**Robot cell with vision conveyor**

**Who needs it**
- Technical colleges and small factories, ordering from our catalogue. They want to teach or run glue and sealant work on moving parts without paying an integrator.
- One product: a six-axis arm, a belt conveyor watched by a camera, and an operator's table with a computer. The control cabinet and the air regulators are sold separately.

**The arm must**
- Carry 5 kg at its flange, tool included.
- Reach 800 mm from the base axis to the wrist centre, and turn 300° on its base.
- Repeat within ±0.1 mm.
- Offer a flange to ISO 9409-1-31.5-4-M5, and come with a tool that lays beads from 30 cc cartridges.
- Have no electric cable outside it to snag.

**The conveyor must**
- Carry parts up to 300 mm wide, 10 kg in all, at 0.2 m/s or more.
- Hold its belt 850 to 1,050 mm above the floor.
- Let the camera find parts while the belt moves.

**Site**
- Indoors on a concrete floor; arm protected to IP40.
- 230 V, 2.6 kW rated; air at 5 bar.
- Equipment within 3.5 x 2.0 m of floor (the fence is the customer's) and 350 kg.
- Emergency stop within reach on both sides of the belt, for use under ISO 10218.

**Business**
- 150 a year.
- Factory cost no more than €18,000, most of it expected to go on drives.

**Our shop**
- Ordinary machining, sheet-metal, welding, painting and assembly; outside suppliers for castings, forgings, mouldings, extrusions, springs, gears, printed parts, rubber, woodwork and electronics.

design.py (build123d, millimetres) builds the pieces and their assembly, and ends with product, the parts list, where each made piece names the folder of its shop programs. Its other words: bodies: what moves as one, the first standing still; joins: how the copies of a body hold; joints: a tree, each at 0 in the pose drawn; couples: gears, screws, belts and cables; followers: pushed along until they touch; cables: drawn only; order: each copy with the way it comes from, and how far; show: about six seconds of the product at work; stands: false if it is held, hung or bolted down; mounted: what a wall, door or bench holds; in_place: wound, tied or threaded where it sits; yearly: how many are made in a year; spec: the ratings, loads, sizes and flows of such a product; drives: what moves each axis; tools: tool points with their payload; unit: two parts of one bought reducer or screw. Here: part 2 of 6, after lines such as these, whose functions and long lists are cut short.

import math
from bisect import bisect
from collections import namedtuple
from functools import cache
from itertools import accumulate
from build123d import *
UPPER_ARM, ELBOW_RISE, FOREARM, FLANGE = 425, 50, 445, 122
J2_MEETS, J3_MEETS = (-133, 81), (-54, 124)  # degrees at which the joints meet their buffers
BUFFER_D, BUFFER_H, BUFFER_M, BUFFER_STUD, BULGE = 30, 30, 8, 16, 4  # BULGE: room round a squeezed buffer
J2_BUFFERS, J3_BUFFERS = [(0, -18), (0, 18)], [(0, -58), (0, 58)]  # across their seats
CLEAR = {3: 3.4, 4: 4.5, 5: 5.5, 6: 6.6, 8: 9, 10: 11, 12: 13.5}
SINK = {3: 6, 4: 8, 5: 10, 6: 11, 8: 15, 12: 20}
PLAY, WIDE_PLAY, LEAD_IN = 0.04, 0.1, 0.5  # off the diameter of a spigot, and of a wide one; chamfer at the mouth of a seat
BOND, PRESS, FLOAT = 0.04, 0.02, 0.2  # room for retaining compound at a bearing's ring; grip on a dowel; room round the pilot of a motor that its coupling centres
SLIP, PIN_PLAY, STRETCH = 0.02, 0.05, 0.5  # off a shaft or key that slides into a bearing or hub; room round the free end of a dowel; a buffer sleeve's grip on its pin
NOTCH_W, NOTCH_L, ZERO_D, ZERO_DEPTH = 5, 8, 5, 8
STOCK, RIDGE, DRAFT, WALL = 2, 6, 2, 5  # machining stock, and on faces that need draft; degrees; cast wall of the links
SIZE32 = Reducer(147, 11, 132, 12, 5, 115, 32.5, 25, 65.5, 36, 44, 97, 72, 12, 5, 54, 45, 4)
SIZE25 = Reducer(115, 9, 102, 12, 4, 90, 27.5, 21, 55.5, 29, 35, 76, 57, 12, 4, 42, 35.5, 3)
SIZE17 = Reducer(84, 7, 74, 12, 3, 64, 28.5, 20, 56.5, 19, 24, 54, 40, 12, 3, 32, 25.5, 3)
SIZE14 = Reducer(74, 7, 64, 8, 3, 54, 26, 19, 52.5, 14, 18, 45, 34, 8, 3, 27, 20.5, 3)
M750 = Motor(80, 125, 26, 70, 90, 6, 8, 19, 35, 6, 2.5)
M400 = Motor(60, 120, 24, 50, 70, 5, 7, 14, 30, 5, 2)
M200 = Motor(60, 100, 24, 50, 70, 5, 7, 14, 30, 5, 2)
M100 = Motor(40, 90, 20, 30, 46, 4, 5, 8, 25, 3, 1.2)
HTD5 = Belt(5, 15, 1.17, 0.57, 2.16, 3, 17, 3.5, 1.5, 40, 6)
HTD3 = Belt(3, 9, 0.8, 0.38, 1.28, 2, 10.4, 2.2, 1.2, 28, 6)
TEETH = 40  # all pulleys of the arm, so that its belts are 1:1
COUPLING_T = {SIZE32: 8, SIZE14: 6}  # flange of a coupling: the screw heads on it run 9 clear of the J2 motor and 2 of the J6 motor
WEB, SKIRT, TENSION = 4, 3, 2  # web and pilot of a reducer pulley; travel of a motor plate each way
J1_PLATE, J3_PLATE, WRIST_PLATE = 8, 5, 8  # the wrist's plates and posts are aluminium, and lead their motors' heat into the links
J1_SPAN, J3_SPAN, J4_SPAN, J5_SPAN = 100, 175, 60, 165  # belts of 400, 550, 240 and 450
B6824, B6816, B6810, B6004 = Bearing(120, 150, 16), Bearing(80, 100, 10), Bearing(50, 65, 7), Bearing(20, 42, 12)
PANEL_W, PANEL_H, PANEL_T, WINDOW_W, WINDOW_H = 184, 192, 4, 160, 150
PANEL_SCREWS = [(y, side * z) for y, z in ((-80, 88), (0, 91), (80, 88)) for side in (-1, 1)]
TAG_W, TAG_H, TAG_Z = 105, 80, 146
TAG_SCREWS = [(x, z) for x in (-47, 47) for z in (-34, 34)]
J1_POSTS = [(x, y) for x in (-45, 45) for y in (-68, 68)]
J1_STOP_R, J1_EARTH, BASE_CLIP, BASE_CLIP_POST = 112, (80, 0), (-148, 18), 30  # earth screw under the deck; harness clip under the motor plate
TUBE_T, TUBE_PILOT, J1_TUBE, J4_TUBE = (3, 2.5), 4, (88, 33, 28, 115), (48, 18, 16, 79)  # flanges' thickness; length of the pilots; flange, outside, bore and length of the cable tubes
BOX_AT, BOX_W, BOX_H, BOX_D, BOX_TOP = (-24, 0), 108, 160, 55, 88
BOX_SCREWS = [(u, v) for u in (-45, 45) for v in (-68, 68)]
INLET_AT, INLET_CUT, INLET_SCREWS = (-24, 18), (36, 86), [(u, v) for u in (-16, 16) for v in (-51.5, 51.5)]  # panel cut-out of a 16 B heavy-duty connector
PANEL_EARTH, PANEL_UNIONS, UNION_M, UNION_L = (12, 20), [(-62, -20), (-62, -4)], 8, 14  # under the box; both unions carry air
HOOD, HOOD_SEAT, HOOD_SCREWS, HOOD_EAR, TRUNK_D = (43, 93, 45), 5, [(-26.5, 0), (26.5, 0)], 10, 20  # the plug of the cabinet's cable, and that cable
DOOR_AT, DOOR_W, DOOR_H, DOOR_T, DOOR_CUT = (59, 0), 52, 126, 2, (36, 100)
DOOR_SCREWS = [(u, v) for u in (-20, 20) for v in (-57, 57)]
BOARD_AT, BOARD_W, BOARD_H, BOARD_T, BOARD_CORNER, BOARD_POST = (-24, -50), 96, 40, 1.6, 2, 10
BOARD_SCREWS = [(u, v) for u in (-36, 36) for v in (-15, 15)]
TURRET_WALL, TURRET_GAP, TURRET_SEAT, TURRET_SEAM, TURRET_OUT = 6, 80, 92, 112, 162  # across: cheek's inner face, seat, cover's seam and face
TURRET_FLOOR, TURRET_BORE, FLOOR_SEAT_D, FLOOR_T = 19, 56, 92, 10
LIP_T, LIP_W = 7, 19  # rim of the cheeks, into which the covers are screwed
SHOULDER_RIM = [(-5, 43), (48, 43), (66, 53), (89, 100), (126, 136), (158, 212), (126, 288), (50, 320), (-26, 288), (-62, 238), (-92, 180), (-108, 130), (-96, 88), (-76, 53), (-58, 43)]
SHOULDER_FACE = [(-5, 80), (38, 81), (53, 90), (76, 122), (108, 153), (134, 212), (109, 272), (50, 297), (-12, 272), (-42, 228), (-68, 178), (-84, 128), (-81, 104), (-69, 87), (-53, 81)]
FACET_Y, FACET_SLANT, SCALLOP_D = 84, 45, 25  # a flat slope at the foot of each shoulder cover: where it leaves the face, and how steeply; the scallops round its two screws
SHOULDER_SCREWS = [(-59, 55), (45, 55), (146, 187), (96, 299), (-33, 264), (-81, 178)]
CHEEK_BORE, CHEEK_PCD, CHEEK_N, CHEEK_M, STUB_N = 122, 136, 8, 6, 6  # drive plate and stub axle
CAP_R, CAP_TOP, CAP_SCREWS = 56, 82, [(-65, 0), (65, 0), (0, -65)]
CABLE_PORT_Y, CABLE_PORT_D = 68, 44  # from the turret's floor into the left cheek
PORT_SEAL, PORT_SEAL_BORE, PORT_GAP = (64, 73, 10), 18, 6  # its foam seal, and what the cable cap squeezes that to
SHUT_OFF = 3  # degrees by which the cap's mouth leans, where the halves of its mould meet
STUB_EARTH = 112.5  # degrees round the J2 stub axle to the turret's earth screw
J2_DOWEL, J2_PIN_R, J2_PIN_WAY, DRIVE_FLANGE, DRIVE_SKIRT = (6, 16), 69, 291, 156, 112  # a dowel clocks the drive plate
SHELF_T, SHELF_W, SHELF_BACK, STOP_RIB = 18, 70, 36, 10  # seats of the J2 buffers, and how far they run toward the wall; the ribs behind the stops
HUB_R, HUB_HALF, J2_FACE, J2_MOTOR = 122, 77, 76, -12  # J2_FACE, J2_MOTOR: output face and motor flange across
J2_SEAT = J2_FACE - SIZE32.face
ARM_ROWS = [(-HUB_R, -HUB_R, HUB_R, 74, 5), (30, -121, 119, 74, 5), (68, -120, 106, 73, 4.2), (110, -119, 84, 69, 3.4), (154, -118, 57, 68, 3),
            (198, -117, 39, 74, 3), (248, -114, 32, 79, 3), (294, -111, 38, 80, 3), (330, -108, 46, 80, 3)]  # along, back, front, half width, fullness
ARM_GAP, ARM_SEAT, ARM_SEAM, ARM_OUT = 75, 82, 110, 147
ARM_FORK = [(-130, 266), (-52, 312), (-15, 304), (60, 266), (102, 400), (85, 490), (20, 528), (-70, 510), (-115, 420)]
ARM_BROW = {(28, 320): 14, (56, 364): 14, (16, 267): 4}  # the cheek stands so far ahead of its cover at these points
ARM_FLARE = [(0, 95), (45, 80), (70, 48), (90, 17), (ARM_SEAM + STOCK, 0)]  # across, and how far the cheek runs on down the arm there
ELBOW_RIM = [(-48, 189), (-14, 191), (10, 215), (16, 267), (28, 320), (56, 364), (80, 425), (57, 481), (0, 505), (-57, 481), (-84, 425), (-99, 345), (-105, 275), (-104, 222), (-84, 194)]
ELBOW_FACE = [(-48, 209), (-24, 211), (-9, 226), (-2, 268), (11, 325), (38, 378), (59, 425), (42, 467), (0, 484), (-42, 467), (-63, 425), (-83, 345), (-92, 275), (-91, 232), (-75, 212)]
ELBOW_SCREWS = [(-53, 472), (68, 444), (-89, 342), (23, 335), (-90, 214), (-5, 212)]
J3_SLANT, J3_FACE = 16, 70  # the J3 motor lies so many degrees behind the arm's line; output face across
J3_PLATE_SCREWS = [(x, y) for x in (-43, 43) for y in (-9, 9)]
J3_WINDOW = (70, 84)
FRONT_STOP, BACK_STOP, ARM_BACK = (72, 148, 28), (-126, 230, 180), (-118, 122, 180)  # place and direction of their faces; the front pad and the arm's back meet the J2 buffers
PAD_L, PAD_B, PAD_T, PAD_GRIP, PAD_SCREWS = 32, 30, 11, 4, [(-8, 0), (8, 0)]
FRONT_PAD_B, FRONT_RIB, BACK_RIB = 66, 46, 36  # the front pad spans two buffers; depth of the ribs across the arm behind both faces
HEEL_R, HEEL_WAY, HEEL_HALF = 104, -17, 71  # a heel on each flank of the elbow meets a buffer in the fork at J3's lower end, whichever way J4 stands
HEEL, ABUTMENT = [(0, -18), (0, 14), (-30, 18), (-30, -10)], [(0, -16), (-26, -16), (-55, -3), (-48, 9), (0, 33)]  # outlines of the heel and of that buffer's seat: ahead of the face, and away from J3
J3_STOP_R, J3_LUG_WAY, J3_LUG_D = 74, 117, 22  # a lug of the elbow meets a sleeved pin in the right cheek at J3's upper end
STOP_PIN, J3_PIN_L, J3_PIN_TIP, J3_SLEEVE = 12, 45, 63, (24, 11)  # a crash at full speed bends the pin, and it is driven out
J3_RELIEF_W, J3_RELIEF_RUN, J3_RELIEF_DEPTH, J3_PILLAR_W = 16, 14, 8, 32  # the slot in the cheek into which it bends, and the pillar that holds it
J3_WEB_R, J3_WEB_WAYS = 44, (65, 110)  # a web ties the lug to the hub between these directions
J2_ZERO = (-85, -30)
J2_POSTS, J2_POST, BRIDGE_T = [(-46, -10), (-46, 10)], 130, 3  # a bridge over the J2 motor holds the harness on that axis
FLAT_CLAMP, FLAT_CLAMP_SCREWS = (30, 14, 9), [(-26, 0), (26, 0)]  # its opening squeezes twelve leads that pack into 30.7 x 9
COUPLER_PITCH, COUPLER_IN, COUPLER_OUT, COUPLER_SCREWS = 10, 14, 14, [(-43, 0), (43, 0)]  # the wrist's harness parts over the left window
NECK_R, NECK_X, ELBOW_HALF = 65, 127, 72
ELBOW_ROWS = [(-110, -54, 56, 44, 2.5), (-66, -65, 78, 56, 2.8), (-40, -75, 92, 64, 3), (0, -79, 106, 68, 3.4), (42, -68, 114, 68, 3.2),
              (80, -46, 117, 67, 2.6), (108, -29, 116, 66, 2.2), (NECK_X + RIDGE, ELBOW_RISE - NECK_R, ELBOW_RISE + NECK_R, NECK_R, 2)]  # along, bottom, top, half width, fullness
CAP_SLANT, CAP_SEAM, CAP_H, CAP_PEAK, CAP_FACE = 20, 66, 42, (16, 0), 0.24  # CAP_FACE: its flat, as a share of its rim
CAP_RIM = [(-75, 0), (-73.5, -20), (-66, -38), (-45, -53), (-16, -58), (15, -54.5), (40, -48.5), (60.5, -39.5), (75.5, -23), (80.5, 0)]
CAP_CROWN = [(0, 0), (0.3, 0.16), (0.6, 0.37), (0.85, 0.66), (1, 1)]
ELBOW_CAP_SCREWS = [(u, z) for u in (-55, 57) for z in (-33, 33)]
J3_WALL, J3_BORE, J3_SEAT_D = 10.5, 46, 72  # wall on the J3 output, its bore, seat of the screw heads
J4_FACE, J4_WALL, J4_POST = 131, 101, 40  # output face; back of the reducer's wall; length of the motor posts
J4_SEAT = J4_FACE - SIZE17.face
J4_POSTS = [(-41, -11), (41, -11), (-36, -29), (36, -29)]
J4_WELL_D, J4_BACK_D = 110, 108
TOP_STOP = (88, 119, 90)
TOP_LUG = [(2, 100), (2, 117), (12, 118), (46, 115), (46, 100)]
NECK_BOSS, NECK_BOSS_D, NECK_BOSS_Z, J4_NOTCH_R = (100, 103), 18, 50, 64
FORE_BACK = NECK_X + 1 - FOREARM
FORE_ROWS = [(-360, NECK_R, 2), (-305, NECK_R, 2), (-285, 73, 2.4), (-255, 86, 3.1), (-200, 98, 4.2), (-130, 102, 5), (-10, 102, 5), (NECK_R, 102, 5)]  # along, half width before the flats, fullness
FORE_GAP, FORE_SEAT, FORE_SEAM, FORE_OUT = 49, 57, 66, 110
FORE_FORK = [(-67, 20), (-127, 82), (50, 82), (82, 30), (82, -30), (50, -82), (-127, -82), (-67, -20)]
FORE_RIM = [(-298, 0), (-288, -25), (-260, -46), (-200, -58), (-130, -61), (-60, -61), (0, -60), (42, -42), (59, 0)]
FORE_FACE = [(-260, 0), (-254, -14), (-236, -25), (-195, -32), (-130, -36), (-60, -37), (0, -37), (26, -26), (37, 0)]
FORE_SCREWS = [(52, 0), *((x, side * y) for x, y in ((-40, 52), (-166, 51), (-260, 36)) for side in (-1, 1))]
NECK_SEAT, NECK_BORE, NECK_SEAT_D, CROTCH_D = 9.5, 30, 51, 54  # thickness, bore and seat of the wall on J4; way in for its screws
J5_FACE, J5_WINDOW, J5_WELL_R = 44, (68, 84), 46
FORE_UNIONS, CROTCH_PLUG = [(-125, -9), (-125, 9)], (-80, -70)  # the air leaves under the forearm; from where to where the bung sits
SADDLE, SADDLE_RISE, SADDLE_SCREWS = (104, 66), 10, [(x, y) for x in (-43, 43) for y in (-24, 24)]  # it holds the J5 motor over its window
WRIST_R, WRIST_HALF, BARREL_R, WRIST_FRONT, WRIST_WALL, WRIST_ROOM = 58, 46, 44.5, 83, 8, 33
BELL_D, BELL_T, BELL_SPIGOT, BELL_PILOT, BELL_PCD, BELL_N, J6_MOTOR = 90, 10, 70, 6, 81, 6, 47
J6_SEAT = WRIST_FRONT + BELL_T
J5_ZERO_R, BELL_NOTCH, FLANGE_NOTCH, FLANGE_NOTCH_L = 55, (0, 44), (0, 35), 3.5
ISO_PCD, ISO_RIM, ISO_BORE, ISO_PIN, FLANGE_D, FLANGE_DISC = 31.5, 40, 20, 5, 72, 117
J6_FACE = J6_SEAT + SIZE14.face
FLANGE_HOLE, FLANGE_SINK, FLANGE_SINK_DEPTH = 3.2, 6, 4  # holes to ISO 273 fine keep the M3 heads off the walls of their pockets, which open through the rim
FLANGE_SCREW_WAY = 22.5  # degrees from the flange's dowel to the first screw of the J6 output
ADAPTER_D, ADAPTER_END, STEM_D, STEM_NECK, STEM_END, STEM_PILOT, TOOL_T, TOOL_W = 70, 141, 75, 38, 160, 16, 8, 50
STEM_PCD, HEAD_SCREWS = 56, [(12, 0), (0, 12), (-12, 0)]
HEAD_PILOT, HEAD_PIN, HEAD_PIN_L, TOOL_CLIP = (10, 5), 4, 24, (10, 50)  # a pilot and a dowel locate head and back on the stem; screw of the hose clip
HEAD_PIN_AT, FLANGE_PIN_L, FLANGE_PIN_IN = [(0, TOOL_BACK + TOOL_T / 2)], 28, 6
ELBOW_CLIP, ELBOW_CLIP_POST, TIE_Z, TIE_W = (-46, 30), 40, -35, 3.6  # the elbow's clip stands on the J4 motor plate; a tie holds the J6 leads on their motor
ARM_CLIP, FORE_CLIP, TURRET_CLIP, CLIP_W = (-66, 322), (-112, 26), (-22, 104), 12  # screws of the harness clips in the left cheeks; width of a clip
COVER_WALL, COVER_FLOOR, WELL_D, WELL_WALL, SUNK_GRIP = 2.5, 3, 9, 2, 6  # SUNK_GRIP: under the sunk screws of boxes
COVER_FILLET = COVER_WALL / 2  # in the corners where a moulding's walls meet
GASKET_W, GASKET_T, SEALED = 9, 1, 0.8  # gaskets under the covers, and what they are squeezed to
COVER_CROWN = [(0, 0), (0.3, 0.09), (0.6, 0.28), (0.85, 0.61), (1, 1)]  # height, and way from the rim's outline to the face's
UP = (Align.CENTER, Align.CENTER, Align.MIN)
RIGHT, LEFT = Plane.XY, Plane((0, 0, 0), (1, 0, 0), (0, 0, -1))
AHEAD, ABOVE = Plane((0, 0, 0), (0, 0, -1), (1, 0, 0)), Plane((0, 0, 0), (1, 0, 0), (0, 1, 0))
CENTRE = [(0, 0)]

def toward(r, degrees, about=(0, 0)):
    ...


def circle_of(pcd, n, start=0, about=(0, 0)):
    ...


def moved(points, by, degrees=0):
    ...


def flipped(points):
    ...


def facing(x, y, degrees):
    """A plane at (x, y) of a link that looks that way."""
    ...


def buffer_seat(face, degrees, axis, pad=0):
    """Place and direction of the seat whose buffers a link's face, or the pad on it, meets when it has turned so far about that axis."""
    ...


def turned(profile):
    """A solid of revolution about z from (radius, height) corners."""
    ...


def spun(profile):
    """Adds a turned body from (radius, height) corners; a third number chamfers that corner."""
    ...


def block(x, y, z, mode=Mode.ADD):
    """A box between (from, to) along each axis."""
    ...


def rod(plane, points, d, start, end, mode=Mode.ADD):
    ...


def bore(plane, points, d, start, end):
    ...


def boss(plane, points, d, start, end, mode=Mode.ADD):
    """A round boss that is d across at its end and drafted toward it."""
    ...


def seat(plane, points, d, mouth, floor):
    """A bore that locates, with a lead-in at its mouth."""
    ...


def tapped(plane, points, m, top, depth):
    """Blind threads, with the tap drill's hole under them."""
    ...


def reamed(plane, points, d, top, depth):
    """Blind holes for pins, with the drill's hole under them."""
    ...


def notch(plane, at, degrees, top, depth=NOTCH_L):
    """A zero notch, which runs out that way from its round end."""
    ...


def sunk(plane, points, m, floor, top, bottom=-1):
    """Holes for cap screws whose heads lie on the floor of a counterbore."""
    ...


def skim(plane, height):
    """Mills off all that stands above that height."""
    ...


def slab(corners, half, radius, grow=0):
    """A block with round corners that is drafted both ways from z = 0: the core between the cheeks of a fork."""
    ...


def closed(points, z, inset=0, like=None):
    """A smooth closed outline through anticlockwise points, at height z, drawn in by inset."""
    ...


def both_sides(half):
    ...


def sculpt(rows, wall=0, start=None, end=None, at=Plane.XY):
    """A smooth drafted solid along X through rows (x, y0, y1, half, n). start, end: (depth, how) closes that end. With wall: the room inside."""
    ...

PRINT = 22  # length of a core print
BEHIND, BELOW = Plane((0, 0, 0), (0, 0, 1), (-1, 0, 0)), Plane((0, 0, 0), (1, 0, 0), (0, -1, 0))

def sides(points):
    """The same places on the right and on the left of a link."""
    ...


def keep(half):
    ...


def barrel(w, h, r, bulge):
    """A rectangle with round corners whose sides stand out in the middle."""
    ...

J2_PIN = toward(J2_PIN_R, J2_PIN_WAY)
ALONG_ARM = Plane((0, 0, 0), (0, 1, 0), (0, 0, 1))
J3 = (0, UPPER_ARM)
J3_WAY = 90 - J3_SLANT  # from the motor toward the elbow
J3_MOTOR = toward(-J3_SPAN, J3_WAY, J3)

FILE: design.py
J2_BULKHEAD, J2_INPUT = J2_MOTOR + 10, J2_FACE + 1 - SIZE32.length
KEY_WAY = (COUPLING_T[SIZE32] / 2 - J2_INPUT, 0)
J3_PIN_WAY = J3_LUG_WAY + J3_MEETS[1] + 2 * math.degrees(math.asin((J3_LUG_D + J3_SLEEVE[0]) / 4 / J3_STOP_R))
J3_PIN, J3_LUG, J3_ZERO = toward(J3_STOP_R, J3_PIN_WAY, J3), toward(J3_STOP_R, J3_LUG_WAY), toward(J3_STOP_R, J3_LUG_WAY + 90, J3)
J3_RELIEF = toward(J3_RELIEF_RUN / 2, J3_PIN_WAY + 90, J3_PIN)
HEEL_FACE = (*toward(HEEL_R, HEEL_WAY), HEEL_WAY - 90)
FORK_SEAT = buffer_seat(HEEL_FACE, J3_MEETS[0], J3)


def arm_body(wall):
    return sculpt([(y, -front, -back, half, n) for y, back, front, half, n in ARM_ROWS], wall, start=(HUB_R, "barrel"), at=ALONG_ARM)


def arm_cheeks(inset):
    """The cheeks have the cover's outline, and flare out of the arm's waist."""
    low, knee, longest = ELBOW_RIM[0][1], ELBOW_RIM[3][1], ARM_FLARE[0][1]
    outlines = [(z, [(x + ARM_BROW.get((x, y), 0) * math.sqrt(run / longest), y - run * max(knee - y, 0) / (knee - low)) for x, y in ELBOW_RIM]) for z, run in ARM_FLARE]
    right = Solid.make_loft([closed(points, z, inset * (1 + 0.4 * (z > 60)) - 1 - (ARM_SEAM - z) * math.tan(math.radians(1.3)), ELBOW_RIM) for z, points in outlines])
    return [right, right.mirror(Plane.XY)]


def stop_boss(x, y, degrees, depth, width=PAD_B):
    stock = STOCK + (width - PAD_B) / 2 * math.tan(math.radians(DRAFT))  # the draft takes more off the ends of a wide one
    return slab(moved([(-depth, -PAD_L / 2 - 5), (0, -PAD_L / 2 - 1), (0, PAD_L / 2 + 1), (-depth, PAD_L / 2 + 5)], toward(stock, degrees, (x, y)), degrees), width / 2 + 2, 3)


def window(side, centre, degrees, size, seam):
    """The opening in a cheek through which a motor or the harness goes."""
    with BuildPart() as opening:
        with BuildSketch(Plane((*centre, side * (seam - LIP_T - 8)), (*toward(1, degrees), 0), (0, 0, side))):
            RectangleRounded(*size, 10)
        extrude(amount=LIP_T + 8 + PRINT, taper=DRAFT)
    return opening.part


@cache
def upper_arm_skin():
    with BuildPart() as arm:
        add(arm_body(0))
        add(arm_cheeks(0))
        for side in RIGHT, LEFT:
            boss(side, CENTRE, 170, 55, HUB_HALF + STOCK)
        boss(LEFT, flipped([J2_ZERO]), 16, 55, HUB_HALF + STOCK)
        add([stop_boss(*FRONT_STOP, 26, FRONT_PAD_B), stop_boss(*BACK_STOP, 18)])
    return arm.part


@cache
def upper_arm_fork():
    with BuildPart() as fork:
        add(slab(ARM_FORK, ARM_GAP, 20))
        inner = J3_BUFFERS[1][1] - BUFFER_D / 2
        with BuildSketch(RIGHT.offset(inner), RIGHT.offset(-ARM_GAP - 1)):  # abutments of the J3 buffers, between crotch and cheeks
            Polygon(*moved(flipped(ABUTMENT), FORK_SEAT[:2], FORK_SEAT[2]), align=None)
            fillet(vertices(), 1)
        extrude(amount=ARM_GAP + 1 - inner, dir=(0, 0, 1), mode=Mode.SUBTRACT)
        with BuildSketch(RIGHT.offset(ARM_GAP - 1)), Locations(J3_RELIEF):
            SlotCenterToCenter(J3_RELIEF_RUN, J3_RELIEF_W, rotation=J3_PIN_WAY + 90)
        extrude(amount=J3_RELIEF_DEPTH + 1, taper=DRAFT)
    return fork.part


@cache
def upper_arm_core():
    with BuildPart() as core:
        add(arm_body(WALL))
        add(arm_cheeks(WALL))
        keep(ARM_SEAM - LIP_T)
        add(slab(ARM_FORK, ARM_GAP, 20, WALL + 1), mode=Mode.SUBTRACT)
        add(turned([(0, J2_MOTOR - STOCK), (56, J2_MOTOR - STOCK), (64, 12), (64, 30), (76, J2_SEAT - 14), (80, J2_SEAT), (81, 90), (0, 90)]), mode=Mode.SUBTRACT)  # cup of the J2 drive
        rod(LEFT, CENTRE, B6824.od + 14, HUB_HALF - B6824.b - 6, 90, Mode.SUBTRACT)
        rod(RIGHT, [J3], SIZE25.od + 4, -ARM_SEAT - STOCK, ARM_SEAT + STOCK, Mode.SUBTRACT)
        for face, depth in (FRONT_STOP, FRONT_RIB), (ARM_BACK, BACK_RIB):
            with Locations(facing(*face).location * Pos(0, 0, -depth)):
                Box(STOP_RIB, 2 * HUB_HALF, depth, align=UP, mode=Mode.SUBTRACT)
        rod(LEFT, flipped([J2_ZERO]), 16, HUB_HALF - ZERO_DEPTH - 6, 90, Mode.SUBTRACT)
        with BuildSketch(RIGHT.offset(ARM_GAP)), Locations(J3_RELIEF):  # pillar of the stop pin
            SlotCenterToCenter(J3_RELIEF_RUN, J3_PILLAR_W, rotation=J3_PIN_WAY + 90)
        extrude(amount=ARM_SEAM - ARM_GAP, mode=Mode.SUBTRACT)
        rod(RIGHT, [J3_ZERO], 12, ARM_GAP, ARM_SEAM, Mode.SUBTRACT)
        top, pilot, body = HUB_HALF + PRINT, M750.pilot / 2 - STOCK, SIZE32.body / 2
        add(turned([(0, J2_MOTOR - 5), (pilot, J2_MOTOR - 5), (pilot, J2_BULKHEAD), (50, J2_BULKHEAD), (body + 1.5, 15), (body + 1.5, J2_SEAT - 18), (body - STOCK, J2_SEAT - 14),
                    (body - STOCK, J2_SEAT + STOCK), (74, J2_SEAT + STOCK), (74, HUB_HALF), (73, top), (0, top)]))
        boss(LEFT, CENTRE, B6824.od - 16, 40, top)
        for side, points in sides([J3]):
            boss(side, points, SIZE25.od + 7, ARM_SEAT + STOCK, ARM_SEAM + PRINT)
            rod(side, points, SIZE25.body - 2 * STOCK, ARM_GAP - 1, ARM_SEAM)
        add([window(side, J3_MOTOR, J3_WAY, J3_WINDOW, ARM_SEAM) for side in (1, -1)])
    return core.part


def make_upper_arm():
    with BuildPart() as arm:
        add(upper_arm_skin())
        add(upper_arm_fork(), mode=Mode.SUBTRACT)
        add(upper_arm_core(), mode=Mode.SUBTRACT)
        for side, points in sides([J3]):
            skim(side, ARM_SEAM)
            bore(side, CENTRE, 200, HUB_HALF, HUB_HALF + 5)
            bore(side, points, SIZE25.od + 5, ARM_SEAT, ARM_SEAM + 1)
            seat(side, points, SIZE25.body, ARM_SEAT, ARM_GAP - 2)
        bore(RIGHT, circle_of(SIZE25.pcd, SIZE25.n, 0, J3), SIZE25.m, 0, ARM_SEAT + 1)
        bore(RIGHT, circle_of(SIZE25.pcd, STUB_N, 0, J3), SIZE25.m, -ARM_SEAT - 1, 0)
        for side, points in sides(ELBOW_SCREWS):
            tapped(side, points, 4, ARM_SEAM, 9)
        bore(RIGHT, moved(J3_PLATE_SCREWS, J3_MOTOR, J3_WAY), 4, ARM_SEAM - LIP_T - 1, ARM_SEAM + 1)
        bore(LEFT, flipped([ARM_CLIP]), 5, ARM_SEAM - LIP_T - 1, ARM_SEAM + 1)
        bore(LEFT, flipped(moved(COUPLER_SCREWS, J3_MOTOR, J3_WAY)), 4, ARM_SEAM - LIP_T - 1, ARM_SEAM + 1)
        bore(RIGHT, [J3_PIN], STOP_PIN - PRESS, ARM_GAP - 5, ARM_SEAM + 1)
        bore(RIGHT, [J3_ZERO], ZERO_D, ARM_GAP - 5, ARM_SEAM + 1)
        reamed(LEFT, flipped([J2_ZERO]), ZERO_D, HUB_HALF, ZERO_DEPTH)
        bore(RIGHT, CENTRE, SIZE32.od + 5, J2_SEAT, HUB_HALF + 1)
        seat(RIGHT, CENTRE, SIZE32.body, J2_SEAT, J2_SEAT - 18)
        tapped(RIGHT, circle_of(SIZE32.pcd, SIZE32.n), SIZE32.m, J2_SEAT, 11)
        bore(LEFT, CENTRE, B6824.od - 10, 50, HUB_HALF)
        seat(LEFT, CENTRE, B6824.od + BOND, HUB_HALF, HUB_HALF - B6824.b)
        bore(LEFT, CENTRE, 116, -J2_MOTOR, -J2_MOTOR + 4)
        seat(LEFT, CENTRE, M750.pilot + FLOAT, -J2_MOTOR, -J2_BULKHEAD - 1)
        bore(RIGHT, circle_of(M750.pcd, 4, 45), M750.m, J2_MOTOR - 1, J2_BULKHEAD + 1)
        bore(LEFT, J2_POSTS, 5, -J2_BULKHEAD - 1, 1 - J2_MOTOR)
        bore(AHEAD, [KEY_WAY], 8, 40, HUB_R + 1)  # way of the key to the coupling's set screw
        with Locations(facing(*FRONT_STOP).location):
            Box(PAD_L + 12, FRONT_PAD_B + 12, 6, align=UP, mode=Mode.SUBTRACT)
        tapped(facing(*FRONT_STOP), PAD_SCREWS, 4, 0, 10)
        tapped(facing(*FORK_SEAT), J3_BUFFERS, BUFFER_M, 0, BUFFER_STUD + 2)
        tapped(facing(*BACK_STOP), PAD_SCREWS, 4, STOCK, 8)
    return arm.part


CAP_PLANE = facing(*toward(CAP_SEAM, 180 - CAP_SLANT), 180 - CAP_SLANT)
J4_AXIS = [(0, ELBOW_RISE)]


@cache
def elbow_body(wall):
    return sculpt(ELBOW_ROWS, wall, start=(24, "dome"))


@cache
def elbow_housing_skin():
    with BuildPart() as elbow:
        add(elbow_body(0))
        skim(CAP_PLANE, RIDGE)
        for side in RIGHT, LEFT:
            boss(side, CENTRE, B6816.od + 14, 30, ELBOW_HALF + STOCK)
        with BuildSketch(RIGHT.offset(ELBOW_HALF + STOCK)):  # stop lug with its web
            Polygon(J3_LUG, *(toward(J3_WEB_R, way) for way in reversed(J3_WEB_WAYS)), align=None)
            offset(amount=J3_LUG_D / 2)
        extrude(amount=30 - ELBOW_HALF - STOCK, taper=-DRAFT)
        boss(RIGHT, [NECK_BOSS], NECK_BOSS_D, 10, NECK_BOSS_Z)
        add([stop_boss(*TOP_STOP, 12), slab(TOP_LUG, 13, 3)])
        lost = J3_BUFFERS[1][1] * math.tan(math.radians(DRAFT))  # what the draft takes off the heel's face as far out as the buffers
        add(slab(moved(HEEL, toward(lost, HEEL_FACE[2], HEEL_FACE[:2]), HEEL_FACE[2]), HEEL_HALF, 6))
    return elbow.part


@cache
def elbow_housing_core():
    with BuildPart() as core:
        add(elbow_body(WALL))
        skim(AHEAD, J4_WALL - STOCK)
        rod(RIGHT, CENTRE, SIZE25.out_d + 10, J3_FACE - J3_WALL - STOCK, 90, Mode.SUBTRACT)
        rod(LEFT, CENTRE, B6816.od + 11, ELBOW_HALF - B6816.b - 5, 90, Mode.SUBTRACT)
        rod(CAP_PLANE, ELBOW_CAP_SCREWS, 15, -15, RIDGE + 1, Mode.SUBTRACT)
        rod(facing(*TOP_STOP), CENTRE, 28, -13, 0, Mode.SUBTRACT)
        boss(RIGHT, CENTRE, J3_BORE - 2 * STOCK - 2, 40, ELBOW_HALF + PRINT)
        boss(LEFT, CENTRE, B6816.od - 14, 40, ELBOW_HALF + PRINT)
        rod(AHEAD, J4_AXIS, SIZE17.body - 2 * STOCK, J4_WALL - 6, NECK_X)
        rod(AHEAD, J4_AXIS, J4_WELL_D - 2 * STOCK, J4_SEAT + STOCK, NECK_X + PRINT)
    return core.part


def make_elbow_housing():
    with BuildPart() as elbow:
        add(elbow_housing_skin())
        add(elbow_housing_core(), mode=Mode.SUBTRACT)
        for plane, height in (RIGHT, ELBOW_HALF), (LEFT, ELBOW_HALF), (AHEAD, NECK_X), (CAP_PLANE, 0), (facing(*TOP_STOP), 0):
            skim(plane, height)
        seat(RIGHT, CENTRE, SIZE25.out_d, ELBOW_HALF, J3_FACE)
        bore(RIGHT, CENTRE, J3_BORE, 50, ELBOW_HALF)
        bore(RIGHT, CENTRE, J3_SEAT_D, J3_FACE - J3_WALL - 6, J3_FACE - J3_WALL)
        bore(RIGHT, circle_of(SIZE25.out_pcd, SIZE25.out_n), CLEAR[SIZE25.out_m], 55, ELBOW_HALF)
        bore(LEFT, CENTRE, B6816.od - 7, 55, ELBOW_HALF)
        seat(LEFT, CENTRE, B6816.od + BOND, ELBOW_HALF, ELBOW_HALF - B6816.b)
        bore(AHEAD, J4_AXIS, J4_WELL_D, J4_SEAT, NECK_X + 1)
        bore(AHEAD, J4_AXIS, J4_BACK_D, J4_WALL - 6, J4_WALL)
        seat(AHEAD, J4_AXIS, SIZE17.body, J4_SEAT, J4_WALL - 1)
        bore(AHEAD, circle_of(SIZE17.pcd, SIZE17.n, 0, J4_AXIS[0]), SIZE17.m, J4_WALL - 1, J4_SEAT + 1)
        bore(AHEAD, moved(J4_POSTS, J4_AXIS[0]), 6, J4_WALL - 1, J4_SEAT + 1)
        tapped(CAP_PLANE, ELBOW_CAP_SCREWS, 4, 0, 9)
        bore(facing(*TOP_STOP), PAD_SCREWS, 4, -15, 1)
        reamed(RIGHT, [J3_LUG], ZERO_D, ELBOW_HALF, ZERO_DEPTH)
        notch(AHEAD, (0, ELBOW_RISE + J4_NOTCH_R), 90, NECK_X)
    return elbow.part


J5_MOTOR = (-J5_SPAN, 0)
NECK_FACE = J4_FACE - FOREARM


def forearm_body(wall):
    return sculpt([(x, -NECK_R, NECK_R, half, n) for x, half, n in FORE_ROWS], wall, end=(NECK_R, "barrel"))


def fore_well(side):
    with BuildPart() as opening:
        with BuildSketch((RIGHT if side > 0 else LEFT).offset(FORE_SEAT + STOCK)):
            with Locations((-20, 0)):
                SlotCenterToCenter(40, 2 * (J5_WELL_R - STOCK))
        extrude(amount=FORE_SEAM + PRINT - FORE_SEAT - STOCK, taper=DRAFT)
    return opening.part


@cache
def forearm_skin():
    with BuildPart() as arm:
        add(forearm_body(0))
        keep(FORE_SEAM + STOCK)
        skim(BEHIND, RIDGE - FORE_BACK)
    return arm.part


@cache
def forearm_fork():
    return slab(FORE_FORK, FORE_GAP, 12)


@cache
def forearm_core():
    with BuildPart() as core:
        add(forearm_body(WALL))
        keep(FORE_SEAM - LIP_T)
        skim(BEHIND, -(NECK_FACE + NECK_SEAT + STOCK))
        add(slab(FORE_FORK, FORE_GAP + 6, 12, WALL + 1), mode=Mode.SUBTRACT)
        rod(AHEAD, CENTRE, NECK_BORE - 2 * STOCK, FORE_BACK - PRINT, FORE_BACK + 30)
        rod(AHEAD, CENTRE, CROTCH_D, -90, -60)
        add([window(side, J5_MOTOR, 0, J5_WINDOW, FORE_SEAM) for side in (1, -1)])
    return core.part


@cache
def forearm_wells():
    with BuildPart() as wells:
        add([fore_well(1), fore_well(-1)])
        rod(RIGHT, CENTRE, SIZE17.body - 2 * STOCK, -FORE_SEAM, FORE_SEAM)
    return wells.part


def make_forearm():
    with BuildPart() as arm:
        add(forearm_skin())
        for core in forearm_core(), forearm_fork(), forearm_wells():
            add(core, mode=Mode.SUBTRACT)
        for side, points in sides(FORE_SCREWS):
            skim(side, FORE_SEAM)
            bore(side, CENTRE, 2 * J5_WELL_R, FORE_SEAT, FORE_SEAM + 1)
            seat(side, CENTRE, SIZE17.body, FORE_SEAT, FORE_GAP - 2)
            tapped(side, points, 4, FORE_SEAM, 9)
        bore(RIGHT, circle_of(SIZE17.pcd, SIZE17.n), SIZE17.m, 0, FORE_SEAT + 1)
        bore(RIGHT, circle_of(SIZE17.pcd, STUB_N), SIZE17.m, -FORE_SEAT - 1, 0)
        bore(RIGHT, moved(SADDLE_SCREWS, J5_MOTOR), 4, FORE_SEAM - LIP_T - 1, FORE_SEAM + 1)
        tapped(LEFT, flipped([FORE_CLIP]), 5, FORE_SEAM, 10)
        bore(BELOW, FORE_UNIONS, UNION_M, NECK_R - WALL - 3, NECK_R + 1)
        skim(BEHIND, -FORE_BACK)
        seat(BEHIND, CENTRE, SIZE17.out_d, -FORE_BACK, -NECK_FACE)
        bore(AHEAD, CENTRE, NECK_BORE, FORE_BACK, FORE_BACK + 20)
        bore(AHEAD, CENTRE, NECK_SEAT_D, NECK_FACE + NECK_SEAT, NECK_FACE + NECK_SEAT + 6)
        bore(AHEAD, circle_of(SIZE17.out_pcd, SIZE17.out_n), CLEAR[SIZE17.out_m], FORE_BACK, NECK_FACE + NECK_SEAT + 1)
        notch(BEHIND, (0, J4_NOTCH_R), 90, -FORE_BACK)
        bore(LEFT, [(0, J5_ZERO_R)], ZERO_D, FORE_GAP - 2, FORE_SEAM + 1)  # the gasket closes it
    return arm.part


@cache
def wrist_body_skin():
    with BuildPart() as wrist:
        with BuildSketch(Plane.XZ):
            side = WRIST_HALF + STOCK
            Polygon((0, -side), (WRIST_R - 3, -side), (WRIST_R, 0), (WRIST_R - 3, side), (0, side), align=None)
            fillet([v for v in vertices() if v.X > 1 and abs(v.Y) > 1], 14)
        revolve(axis=Axis.Z)
        rod(AHEAD, CENTRE, 2 * BARREL_R, 0, WRIST_FRONT + RIDGE)
    return wrist.part

@cache
def wrist_body_core():
    with BuildPart() as core:
        Cylinder(WRIST_R - WALL - 2, 2 * (J5_FACE - WRIST_WALL - STOCK))
        fillet(edges().filter_by(GeomType.CIRCLE), 8)
        rod(AHEAD, CENTRE, 2 * WRIST_ROOM, 0, WRIST_FRONT + PRINT)
        boss(RIGHT, CENTRE, NECK_BORE - 2 * STOCK - 2, 25, WRIST_HALF + PRINT)
        boss(LEFT, CENTRE, B6810.od - 13, 25, WRIST_HALF + PRINT)
    return core.part


def make_wrist_body():
    with BuildPart() as wrist:
        add(wrist_body_skin())
        add(wrist_body_core(), mode=Mode.SUBTRACT)
        for plane, height in (RIGHT, WRIST_HALF), (LEFT, WRIST_HALF), (AHEAD, WRIST_FRONT):
            skim(plane, height)
        seat(RIGHT, CENTRE, SIZE17.out_d, WRIST_HALF, J5_FACE)
        bore(RIGHT, CENTRE, NECK_BORE, 30, WRIST_HALF)
        bore(RIGHT, CENTRE, NECK_SEAT_D, J5_FACE - WRIST_WALL - 6, J5_FACE - WRIST_WALL)
        bore(RIGHT, circle_of(SIZE17.out_pcd, SIZE17.out_n), CLEAR[SIZE17.out_m], 32, WRIST_HALF)
        bore(LEFT, CENTRE, B6810.od - 5, 30, WRIST_HALF)
        seat(LEFT, CENTRE, B6810.od + BOND, WRIST_HALF, WRIST_HALF - B6810.b)
        seat(AHEAD, CENTRE, BELL_SPIGOT, WRIST_FRONT, WRIST_FRONT - BELL_PILOT - 1)
        tapped(AHEAD, circle_of(BELL_PCD, BELL_N), 3, WRIST_FRONT, 8)
        reamed(LEFT, [(J5_ZERO_R, 0)], ZERO_D, WRIST_HALF, ZERO_DEPTH)
    return wrist.part


# ================================================================ moulded covers: each is its skin less the room inside, with its seam on z = 0
def forms(outside, inside, screws, height, scallops=0):
    """A cover's skin and room, with a drafted well for each screw; so many of the first lie in wide scallops instead."""
    with BuildPart() as scallop:
        boss(Plane((0, 0, 0), (0, 1, 0)), CENTRE, SCALLOP_D, height + 1, COVER_FLOOR)
        fillet(edges().sort_by(Axis.Z)[0], COVER_FILLET)
    with BuildPart() as skin:
        add(outside)
        for at in screws[:scallops]:
            add(Pos(*at) * scallop.part, mode=Mode.SUBTRACT)
        boss(RIGHT, screws[scallops:], WELL_D, height + 1, COVER_FLOOR, Mode.SUBTRACT)
        bore(RIGHT, screws, CLEAR[4], -1, COVER_FLOOR + 1)
    with BuildPart() as room:
        add(inside)
        for at in screws[:scallops]:
            boss(Plane((*at, 0), (0, 1, 0)), CENTRE, SCALLOP_D + 2 * WELL_WALL, height + 1, -COVER_WALL - 1, Mode.SUBTRACT)
            fillet(edges(Select.NEW).filter_by_position(Axis.Z, 0, height), COVER_FILLET)
        boss(RIGHT, screws[scallops:], WELL_D + 2 * WELL_WALL, height + 1, -COVER_WALL - 1, Mode.SUBTRACT)
    return skin.part, room.part


def hollow(skin, room):
    with BuildPart() as shell:
        add(skin)
        add(room, mode=Mode.SUBTRACT)
    return shell.part


def crown(rim, face, height, wall=0, rise=COVER_CROWN):
    levels = [(h * (height - wall) - (wall and not h), [(a + (c - a) * t, b + (d - b) * t) for (a, b), (c, d) in zip(rim, face)], wall * (1.05 + 0.25 * h)) for h, t in rise]
    return Solid.make_loft([closed(points, z, inset, rim) for z, points, inset in levels])


def side_cover(rim, face, height, screws):
    return forms(crown(rim, face, height), crown(rim, face, height, COVER_WALL), screws, height)


def shoulder_cover():
    height = TURRET_OUT - TURRET_SEAM
    facet = Plane((0, FACET_Y, height), (1, 0, 0), (0, *toward(1, 90 + FACET_SLANT)))
    crease = (FACET_Y + COVER_WALL * math.tan(math.radians(FACET_SLANT / 2)), height - COVER_WALL)
    with BuildPart() as inside:
        add(crown(SHOULDER_RIM, SHOULDER_FACE, height, COVER_WALL))
        with BuildSketch(Plane.YZ):
            Polygon(toward(-2 * height, FACET_SLANT, crease), (400, -height), (400, crease[1]), crease, align=None)
            fillet(vertices().sort_by_distance(crease)[0], 2 * COVER_FILLET)
        extrude(amount=200, both=True, mode=Mode.INTERSECT)
    return forms(crown(SHOULDER_RIM, SHOULDER_FACE, height).split(facet, Keep.BOTTOM), inside.part, SHOULDER_SCREWS, height, 2)


def elbow_cover():
    return side_cover(ELBOW_RIM, ELBOW_FACE, ARM_OUT - ARM_SEAM, ELBOW_SCREWS)


def forearm_cover():
    return side_cover(both_sides(FORE_RIM), both_sides(FORE_FACE), FORE_OUT - FORE_SEAM, FORE_SCREWS)


@cache
def make_right_shoulder_cover():
    return hollow(*shoulder_cover())


def make_left_shoulder_cover():
    return mirror(make_right_shoulder_cover(), Plane.XZ)


@cache
def make_right_elbow_cover():
    return hollow(*elbow_cover())


def make_left_elbow_cover():
    return mirror(make_right_elbow_cover(), Plane.XZ)


def make_forearm_cover():
    return hollow(*forearm_cover())


def gasket(outside, inside, screws):
    """A frame of sheet rubber, with an ear round each screw."""
    with BuildPart() as frame:
        with BuildSketch():
            add(Face(outside, [inside]))
            with Locations(*screws):
                Circle(WELL_D / 2 + WELL_WALL)
                Circle(CLEAR[4] / 2, mode=Mode.SUBTRACT)
        extrude(amount=GASKET_T, dir=(0, 0, 1))
    return frame.part


def cover_gasket(rim, screws):
    return gasket(closed(rim, 0), closed(rim, 0, GASKET_W), screws)


@cache
def make_shoulder_gasket():
    return cover_gasket(SHOULDER_RIM, SHOULDER_SCREWS)


@cache
def make_elbow_gasket():
    return cover_gasket(ELBOW_RIM, ELBOW_SCREWS)


@cache
def make_forearm_gasket():
    return cover_gasket(both_sides(FORE_RIM), FORE_SCREWS)


def make_panel_gasket():
    return gasket(barrel(PANEL_W, PANEL_H, 12, 3).wire(), barrel(WINDOW_W + 2, WINDOW_H + 2, 14, 2).wire(), PANEL_SCREWS)


def elbow_cap():
    rim = both_sides(CAP_RIM)
    face = moved([(CAP_FACE * x, CAP_FACE * y) for x, y in rim], CAP_PEAK)
    return forms(crown(rim, face, CAP_H, 0, CAP_CROWN), crown(rim, face, CAP_H, COVER_WALL, CAP_CROWN), ELBOW_CAP_SCREWS, CAP_H)


def make_elbow_cap():
    return hollow(*elbow_cap())


def cable_hood(wall):
    """A dome over J1 with a tunnel to the left cheek."""
    high = CAP_TOP - TURRET_FLOOR - STOCK - wall
    lean, half = high * math.tan(math.radians(DRAFT)), CABLE_PORT_D / 2 + 2 - wall
    with BuildPart() as hood:
        with BuildSketch(Plane.XZ):
            Polygon((0, 0), (CAP_R - wall, 0), (CAP_R - wall - lean, high), (0, high), align=None)
            fillet(vertices().group_by(Axis.Y)[-1].sort_by(Axis.X)[-1], 40 - wall)
        revolve(axis=Axis.Z)
        with BuildSketch(Plane.XZ):
            Polygon((-half, 0), (half, 0), (half - lean, high - 0.5), (lean - half, high - 0.5), align=None)
            fillet(vertices().group_by(Axis.Y)[-1], 18 - wall)
        extrude(amount=-TURRET_GAP)
        if not wall:
            fillet(edges(Select.NEW).filter_by_position(Axis.Z, 1, high), COVER_FILLET)
    return hood.part


def cable_cap():
    with BuildPart() as skin:
        add(cable_hood(0))
        with BuildSketch():
            for x, y in CAP_SCREWS:
                SlotCenterPoint((0.9 * x, 0.9 * y), (x, y), 14)
        extrude(amount=COVER_FLOOR)
        fillet(edges(Select.NEW).filter_by_position(Axis.Z, 1, COVER_FLOOR + 1), COVER_FILLET)
        skim(Plane((0, TURRET_GAP - PORT_GAP, 0), (1, 0, 0), (0, *toward(1, SHUT_OFF))), 0)
        bore(RIGHT, CAP_SCREWS, CLEAR[4], -1, COVER_FLOOR + 1)
    return skin.part, cable_hood(COVER_WALL)


def make_cable_cap():
    return hollow(*cable_cap())


def make_port_seal():
    """Closes the way from the cable cap into the cheek, and cushions the harness there.."""
    w, h, thick = PORT_SEAL
    return plate(w, h, thick, 2, [([(0, CABLE_PORT_Y - 2)], PORT_SEAL_BORE)], (0, TURRET_FLOOR + STOCK + h / 2))


def connector_hood(wall):
    """A tapered box whose corners are open above the screws."""
    floor = -1 if wall else COVER_FLOOR
    with BuildPart() as hood:
        for z, w, h in (0, BOX_W, BOX_H), (BOX_D - wall, BOX_TOP, BOX_H - 6):
            with BuildSketch(Plane.XY.offset(z)):
                RectangleRounded(w - 2 * wall, h - 2 * wall, 8 - 2 * wall)
        loft()
        with BuildSketch(Plane.XY.offset(floor)):
            with Locations(*((u + math.copysign(WELL_D, u), v + math.copysign(WELL_D, v)) for u, v in BOX_SCREWS)):
                RectangleRounded(3 * WELL_D + 2 * wall, 3 * WELL_D + 2 * wall, WELL_D / 2 + wall)
        extrude(amount=BOX_D + 1, taper=-DRAFT, mode=Mode.SUBTRACT)
        if wall:
            fillet(edges().filter_by_position(Axis.Z, 1, BOX_D), COVER_FILLET)
            with BuildSketch(Plane.XZ):  # way out for the cabinet's cable
                Trapezoid(TRUNK_D + 8, HOOD_SEAT + HOOD[2] / 2 + TRUNK_D / 2 + 3, 87, align=(Align.CENTER, Align.MIN))
                fillet(vertices().group_by(Axis.Y)[-1], 8)
            extrude(amount=BOX_H / 2 + 1)
        else:
            bore(RIGHT, BOX_SCREWS, CLEAR[4], -1, COVER_FLOOR + 1)
    return hood.part


def connector_box():
    return connector_hood(0), connector_hood(COVER_WALL)


def make_connector_box():
    return hollow(*connector_box())


def pulley_radius(belt, teeth=TEETH):
    return teeth * belt.pitch / math.pi / 2 - belt.land


def grooves(belt, teeth):
    """The tooth gaps of an HTD pulley, one of them on the y axis."""
    with BuildSketch() as gaps:
        with PolarLocations(pulley_radius(belt, teeth) - belt.depth + belt.groove, teeth, 90):
            SlotOverall(2 * belt.groove, belt.groove)
    return gaps.sketch


def pulley_teeth(belt):
    """From where to where a reducer pulley has teeth, out from the end of the reducer's input."""
    return (0, belt.width) if belt is HTD5 else (WEB - belt.width - 0.5, WEB)


def reducer_pulley(unit, belt):
    (low, high), r, pilot, hole = pulley_teeth(belt), pulley_radius(belt), unit.in_d / 2, unit.bore / 2
    skirt = [(pilot, -SKIRT, 0.3), (r - belt.depth - 0.3, -SKIRT), (r - belt.depth - 0.3, 0), (r, 0)] if low == 0 else [(pilot, low, 0.3), (r, low)]
    cup = [(unit.in_pcd / 2 + SINK[unit.in_m] / 2, high), (unit.in_pcd / 2 + SINK[unit.in_m] / 2, WEB)] if high > WEB else []
    with BuildPart() as pulley:
        spun([(hole, 0), (pilot, 0), *skirt, (r, high), *cup, (hole, WEB)])
        extrude(Pos(0, 0, low) * grooves(belt, TEETH), high - low, mode=Mode.SUBTRACT)
        bore(RIGHT, circle_of(unit.in_pcd, 6), CLEAR[unit.in_m], -0.1, WEB + 1)
    return pulley.part


def make_j1_pulley():
    return reducer_pulley(SIZE32, HTD5)


def make_j3_pulley():
    return reducer_pulley(SIZE25, HTD5)


@cache
def make_wrist_pulley():
    return reducer_pulley(SIZE17, HTD3)


def coupling(unit, motor, hub):
    """Joins a keyed motor shaft to the input of a reducer; its hub centres in the input's bore, and its mouth leads the shaft in."""
    spigot, flange, thick = (unit.bore - PLAY) / 2, unit.in_d / 2, COUPLING_T[unit]
    with BuildPart() as part:
        spun([(motor.shaft / 2, -thick, 1), (flange, -thick, 0.3), (flange, 0), (spigot, 0), (spigot, hub, LEAD_IN), (motor.shaft / 2, hub)])
        block((0, motor.shaft / 2 + motor.key_top + 0.2), (-motor.key / 2, motor.key / 2), (-thick, hub), Mode.SUBTRACT)
        bore(RIGHT, circle_of(unit.in_pcd, 6), CLEAR[unit.in_m], -thick - 1, 0)
        bore(ABOVE, [(0, thick / 2)], unit.in_m, 0, flange + 1)
    return part.part


def make_j2_coupling():
    return coupling(SIZE32, M750, 12)


def make_j6_coupling():
    return coupling(SIZE14, M100, 11)


def cable_tube(unit, sizes, thick, link_bore):
    """Turns with the joint inside the reducer's hollow input, and keeps the harness off it. Its pilot centres it in the link's bore."""
    (flange, outside, hole, length), pilot = sizes, (link_bore - PLAY) / 2
    with BuildPart() as tube:
        spun([(hole / 2, thick - length, 0.3), (outside / 2, thick - length, 0.3), (outside / 2, -TUBE_PILOT), (pilot, -TUBE_PILOT, 1), (pilot, 0), (flange / 2, 0),
              (flange / 2, thick, 0.3), (hole / 2, thick, 1)])
        bore(RIGHT, circle_of(unit.out_pcd, unit.out_n), CLEAR[unit.out_m], -1, thick + 1)
    return tube.part


def make_j1_cable_tube():
    return cable_tube(SIZE32, J1_TUBE, TUBE_T[0], TURRET_BORE)


def make_j4_cable_tube():
    return cable_tube(SIZE17, J4_TUBE, TUBE_T[1], NECK_BORE)


CHEEK_FLANGE, DRIVE_WEB = 8, 9


def make_j2_drive_plate():
    """Bolts the J2 output to the turret's right cheek. z = 0 is the cheek's seat."""
    face, spigot, pilot = J2_FACE - TURRET_SEAT, (CHEEK_BORE - WIDE_PLAY) / 2, SIZE32.out_d / 2
    well, hole, skirt, step = SIZE32.out_pcd / 2 + 9, SIZE32.shaft / 2 + 2, DRIVE_SKIRT / 2, TURRET_GAP - 1 - TURRET_SEAT
    with BuildPart() as plate:
        spun([(hole, face), (pilot, face), (pilot, face - SKIRT, LEAD_IN), (skirt, face - SKIRT, LEAD_IN), (skirt, step), (spigot, step, LEAD_IN), (spigot, 0), (DRIVE_FLANGE / 2, 0),
              (DRIVE_FLANGE / 2, CHEEK_FLANGE, 1), (well, CHEEK_FLANGE, 1), (well, face + DRIVE_WEB), (hole, face + DRIVE_WEB)])
        bore(RIGHT, circle_of(CHEEK_PCD, CHEEK_N), CLEAR[CHEEK_M], -1, CHEEK_FLANGE + 1)
        bore(RIGHT, circle_of(SIZE32.out_pcd, SIZE32.out_n), CLEAR[SIZE32.out_m], face - 1, 0)
        bore(RIGHT, [J2_PIN], J2_DOWEL[0] - PRESS, -1, CHEEK_FLANGE + 1)
    return plate.part


Stub = namedtuple("Stub", "flange thick pcd n m spigot shoulder bearing end hole")  # shoulder, end: depths under the cheek's seat
J2_STUB = Stub(CHEEK_PCD + 14, CHEEK_FLANGE, CHEEK_PCD, CHEEK_N, CHEEK_M, CHEEK_BORE, TURRET_SEAT - HUB_HALF - 2, B6824, TURRET_SEAT - HUB_HALF + B6824.b, 110)
J3_STUB = Stub(SIZE25.od - 3, 6, SIZE25.pcd, STUB_N, SIZE25.m, SIZE25.body, ARM_SEAT - ELBOW_HALF - 2, B6816, ARM_SEAT - ELBOW_HALF + B6816.b, 70)
J5_STUB = Stub(SIZE17.od, 5, SIZE17.pcd, STUB_N, SIZE17.m, SIZE17.body, FORE_SEAT - WRIST_HALF - 2, B6810, FORE_SEAT - WRIST_HALF + B6810.b, 42)


def jacking_threads(s):
    return circle_of(s.pcd, 2, 180 / s.n)


def stub_axle(s):
    """Carries the far side of a forked joint, with the harness through it. The bearing floats on it, and two jacking threads draw it out."""
    spigot, journal = (s.spigot - WIDE_PLAY) / 2, (s.bearing.d - SLIP) / 2
    with BuildPart() as stub:
        spun([(s.hole / 2, -s.end, 1), (journal, -s.end, LEAD_IN), (journal, -s.shoulder), (spigot, -s.shoulder, LEAD_IN), (spigot, 0), (s.flange / 2, 0), (s.flange / 2, s.thick, LEAD_IN), (s.hole / 2, s.thick, 2)])
        bore(RIGHT, circle_of(s.pcd, s.n), CLEAR[s.m], -0.1, s.thick + 1)
        bore(RIGHT, jacking_threads(s), s.m, -0.1, s.thick + 1)
    return stub.part


def make_j2_stub_axle():
    with BuildPart() as stub:
        add(stub_axle(J2_STUB))
        bore(RIGHT, circle_of(J2_STUB.pcd, 1, STUB_EARTH), 4, -0.1, J2_STUB.thick + 1)
    return stub.part


def make_j3_stub_axle():
    return stub_axle(J3_STUB)


def make_j5_stub_axle():
    return stub_axle(J5_STUB)


J6_INPUT, BELL_CUP, BELL_FLOOR = J6_FACE + 1 - SIZE14.length, 62, 5
BELL_KEY_WAY = (COUPLING_T[SIZE14] / 2 - J6_INPUT, 0)


def make_motor_bell():
    """Holds the J6 motor in line with its reducer. z counts from the wrist centre."""
    spigot, step, pilot = (BELL_SPIGOT - WIDE_PLAY) / 2, WRIST_FRONT - BELL_PILOT, (M100.pilot + FLOAT) / 2
    with BuildPart() as bell:
        spun([(pilot, J6_MOTOR, LEAD_IN), (BELL_CUP / 2, J6_MOTOR, 1), (BELL_CUP / 2, step), (spigot, step, LEAD_IN), (spigot, WRIST_FRONT), (BELL_D / 2, WRIST_FRONT), (BELL_D / 2, J6_SEAT, LEAD_IN),
              (SIZE14.body / 2, J6_SEAT, LEAD_IN), (SIZE14.body / 2, J6_MOTOR + BELL_FLOOR), (pilot, J6_MOTOR + BELL_FLOOR)])
        bore(RIGHT, circle_of(BELL_PCD, BELL_N), CLEAR[3], WRIST_FRONT - 1, J6_SEAT + 1)
        tapped(RIGHT, circle_of(SIZE14.pcd, SIZE14.n), SIZE14.m, J6_SEAT, 10)
        bore(RIGHT, circle_of(M100.pcd, 4, 45), M100.m, J6_MOTOR - 1, J6_MOTOR + BELL_FLOOR + 1)
        bore(AHEAD, [BELL_KEY_WAY], 6, 20, BELL_CUP)  # way of the key to the coupling's set screw
        notch(RIGHT, BELL_NOTCH, 90, J6_SEAT, BELL_T + 1)
    return bell.part


def make_tool_flange():
    """Its face is ISO 9409-1-31.5-4-M5."""
    back, rim = J6_FACE - SKIRT, ISO_RIM / 2 - 0.01
    with BuildPart() as flange:
        spun([(ISO_BORE / 2, J6_FACE), (SIZE14.out_d / 2, J6_FACE), (SIZE14.out_d / 2, back, LEAD_IN), (FLANGE_D / 2, back, LEAD_IN), (FLANGE_D / 2, FLANGE_DISC, 1), (rim, FLANGE_DISC), (rim, FLANGE, LEAD_IN), (ISO_BORE / 2, FLANGE, LEAD_IN)])
        with BuildSketch(Plane.XY.offset(FLANGE)), PolarLocations(ISO_RIM / 2, SIZE14.out_n, FLANGE_SCREW_WAY):
            SlotCenterToCenter(ISO_RIM - SIZE14.out_pcd, FLANGE_SINK)
        extrude(amount=-FLANGE_SINK_DEPTH, mode=Mode.SUBTRACT)
        bore(RIGHT, circle_of(SIZE14.out_pcd, SIZE14.out_n, FLANGE_SCREW_WAY), FLANGE_HOLE, back, FLANGE)
        bore(RIGHT, circle_of(ISO_PCD, 4, 45), 5, back, FLANGE + 1)
        bore(RIGHT, circle_of(ISO_PCD, 1), ISO_PIN, back, FLANGE + 1)
        notch(RIGHT, FLANGE_NOTCH, 90, FLANGE_DISC, FLANGE_NOTCH_L)
    return flange.part


# ================================================================ plates of the arm
def motor_plate(motor, thick, half_outline, posts, m, window=None, holes=()):
    """Holds a motor by its pilot."""
    with BuildPart() as plate:
        with BuildSketch():
            Polygon(*half_outline, *flipped(half_outline[::-1]), align=None)
            fillet(vertices(), 5)
            with Locations(*posts):
                SlotCenterToCenter(2 * TENSION, CLEAR[m], mode=Mode.SUBTRACT)
            Circle(motor.pilot / 2 + 0.1, mode=Mode.SUBTRACT)
            if window:
                with Locations(window):
                    RectangleRounded(70, 90, 20, mode=Mode.SUBTRACT)
        extrude(amount=thick)
        for places, d in (circle_of(motor.pcd, 4, 45), motor.m), *holes:
            bore(RIGHT, places, d, -1, thick + 1)
    return plate.part


J1_SLOTS, J4_SLOTS = moved(J1_POSTS, (-J1_SPAN, 0)), moved(J4_POSTS, (-J4_SPAN, 0), 90)


def make_j1_motor_plate():
    return motor_plate(M750, J1_PLATE, [(42, 42), (-42, 81), (-160, 81)], J1_SLOTS, 6, (-J1_SPAN, 0), [([BASE_CLIP], 5)])


def make_j3_motor_plate():
    return motor_plate(M400, J3_PLATE, [(53, 17), (32, 33), (-32, 33), (-53, 17)], J3_PLATE_SCREWS, 4)


def make_j4_motor_plate():
    return motor_plate(M200, WRIST_PLATE, [(31, 31), (-12, 31), (-25, 44), (-42, 48.5), (-59, 48.5)], J4_SLOTS, 6, holes=[([(-J4_SPAN, 0)], 52), ([ELBOW_CLIP], 5)])  # its edge stands well back from the harness


def make_j5_motor_plate():
    """A saddle whose feet lie flat on the cheek."""
    with BuildPart() as saddle:
        add(Pos(0, 0, -SADDLE_RISE) * plate(*SADDLE, SADDLE_RISE + WRIST_PLATE, 5, slots=[(SADDLE_SCREWS, 2 * TENSION + CLEAR[4], CLEAR[4], 0)]))
        with Locations((0, 0, -SADDLE_RISE)):
            Box(M200.frame + 2, SADDLE[1], SADDLE_RISE, align=UP, mode=Mode.SUBTRACT)
        seat(LEFT, CENTRE, M200.pilot + FLOAT, 0, -WRIST_PLATE - 1)
        bore(RIGHT, circle_of(M200.pcd, 4, 45), M200.m, -1, WRIST_PLATE + 1)
    return saddle.part


def plate(w, h, thick, corner, holes=(), at=(0, 0), slots=()):
    """A flat plate with round corners; holes are (places, diameter), slots (places, length, width, direction)."""
    with BuildPart() as part:
        with BuildSketch():
            with Locations(at):
                RectangleRounded(w, h, corner)
            for places, d in holes:
                with Locations(*places):
                    Circle(d / 2, mode=Mode.SUBTRACT)
            for places, length, width, degrees in slots:
                with Locations(*places):
                    SlotOverall(length, width, rotation=degrees, mode=Mode.SUBTRACT)
        extrude(amount=thick)
    return part.part


def make_harness_bridge():
    return plate(88, 38, BRIDGE_T, 6, [(J2_POSTS, CLEAR[5]), (FLAT_CLAMP_SCREWS, 4)], (-10, 0))


PANEL_M4, PANEL_M3 = moved(BOX_SCREWS, BOX_AT) + moved(INLET_SCREWS, INLET_AT) + [PANEL_EARTH], moved(DOOR_SCREWS, DOOR_AT)


def make_base_panel():
    with BuildPart() as panel:
        extrude(barrel(PANEL_W, PANEL_H, 12, 3), PANEL_T)
        with BuildSketch():
            for at, size in (INLET_AT, INLET_CUT), (DOOR_AT, DOOR_CUT):
                with Locations(at):
                    RectangleRounded(*size, 2)
        extrude(amount=PANEL_T, mode=Mode.SUBTRACT)
        for places, d in (PANEL_SCREWS, CLEAR[4]), (PANEL_M4, 4), (PANEL_M3, 3), (PANEL_UNIONS, UNION_M), (moved(BOARD_SCREWS, BOARD_AT), 4.2):
            bore(RIGHT, places, d, -1, PANEL_T + 1)
    return panel.part


def make_battery_door():
    return plate(DOOR_W, DOOR_H, DOOR_T, 5, [(DOOR_SCREWS, CLEAR[3])])


def make_name_plate():
    return plate(TAG_W, TAG_H, 1, 3, [(TAG_SCREWS, CLEAR[3])])


def make_encoder_board():
    """Gathers the six encoder cables and feeds them the backup cell.."""
    return plate(BOARD_W, BOARD_H, BOARD_T, BOARD_CORNER, [(BOARD_SCREWS, 3.2)])


def screwed_pad(width):
    with BuildPart() as pad:
        add(plate(PAD_L, width, PAD_T, 3))
        sunk(RIGHT, PAD_SCREWS, 4, PAD_GRIP, PAD_T)
    return pad.part


def make_stop_pad():
    return screwed_pad(FRONT_PAD_B)


def make_elbow_pad():
    return screwed_pad(PAD_B)


# ================================================================ dispensing tool
ADAPTER_GRIP, SLIDE_SLOT = 9, (26, 5.2)


def make_tool_adapter():
    """Fits a flange to ISO 9409-1-31.5-4-M5."""
    back = FLANGE_DISC + 0.5
    with BuildPart() as adapter:
        spun([(STEM_PILOT / 2, FLANGE), (ISO_RIM / 2, FLANGE), (ISO_RIM / 2, back, LEAD_IN), (ADAPTER_D / 2, back, 1), (ADAPTER_D / 2, ADAPTER_END, 1), (STEM_PILOT / 2, ADAPTER_END, LEAD_IN)])
        sunk(RIGHT, circle_of(ISO_PCD, 4, 45), 5, FLANGE + ADAPTER_GRIP, ADAPTER_END, back)
        bore(RIGHT, circle_of(ISO_PCD, 1), ISO_PIN + PIN_PLAY, back, ADAPTER_END + 1)
        tapped(RIGHT, circle_of(STEM_PCD, 4), 5, ADAPTER_END, 10)
    return adapter.part


def make_tool_stem():
    """The flange's dowel runs on through the adapter and clocks it."""
    pilot, nose, tip = (STEM_PILOT - PLAY) / 2, (HEAD_PILOT[0] - PLAY) / 2, STEM_END + HEAD_PILOT[1]
    with BuildPart() as stem:
        spun([(0, ADAPTER_END - SKIRT), (pilot, ADAPTER_END - SKIRT, LEAD_IN), (pilot, ADAPTER_END), (STEM_D / 2, ADAPTER_END, LEAD_IN), (STEM_D / 2, ADAPTER_END + TOOL_T, LEAD_IN),
              (STEM_NECK / 2, ADAPTER_END + TOOL_T), (STEM_NECK / 2, STEM_END, LEAD_IN), (nose, STEM_END), (nose, tip, LEAD_IN), (0, tip)])
        bore(RIGHT, circle_of(STEM_PCD, 4), CLEAR[5], ADAPTER_END - 1, STEM_END)
        tapped(RIGHT, HEAD_SCREWS, 5, STEM_END, 10)
        reamed(LEFT, circle_of(ISO_PCD, 1), ISO_PIN + PIN_PLAY, -ADAPTER_END, 3.5)
        reamed(RIGHT, HEAD_PIN_AT, HEAD_PIN + PIN_PLAY, STEM_END, TOOL_T + 1)
    return stem.part
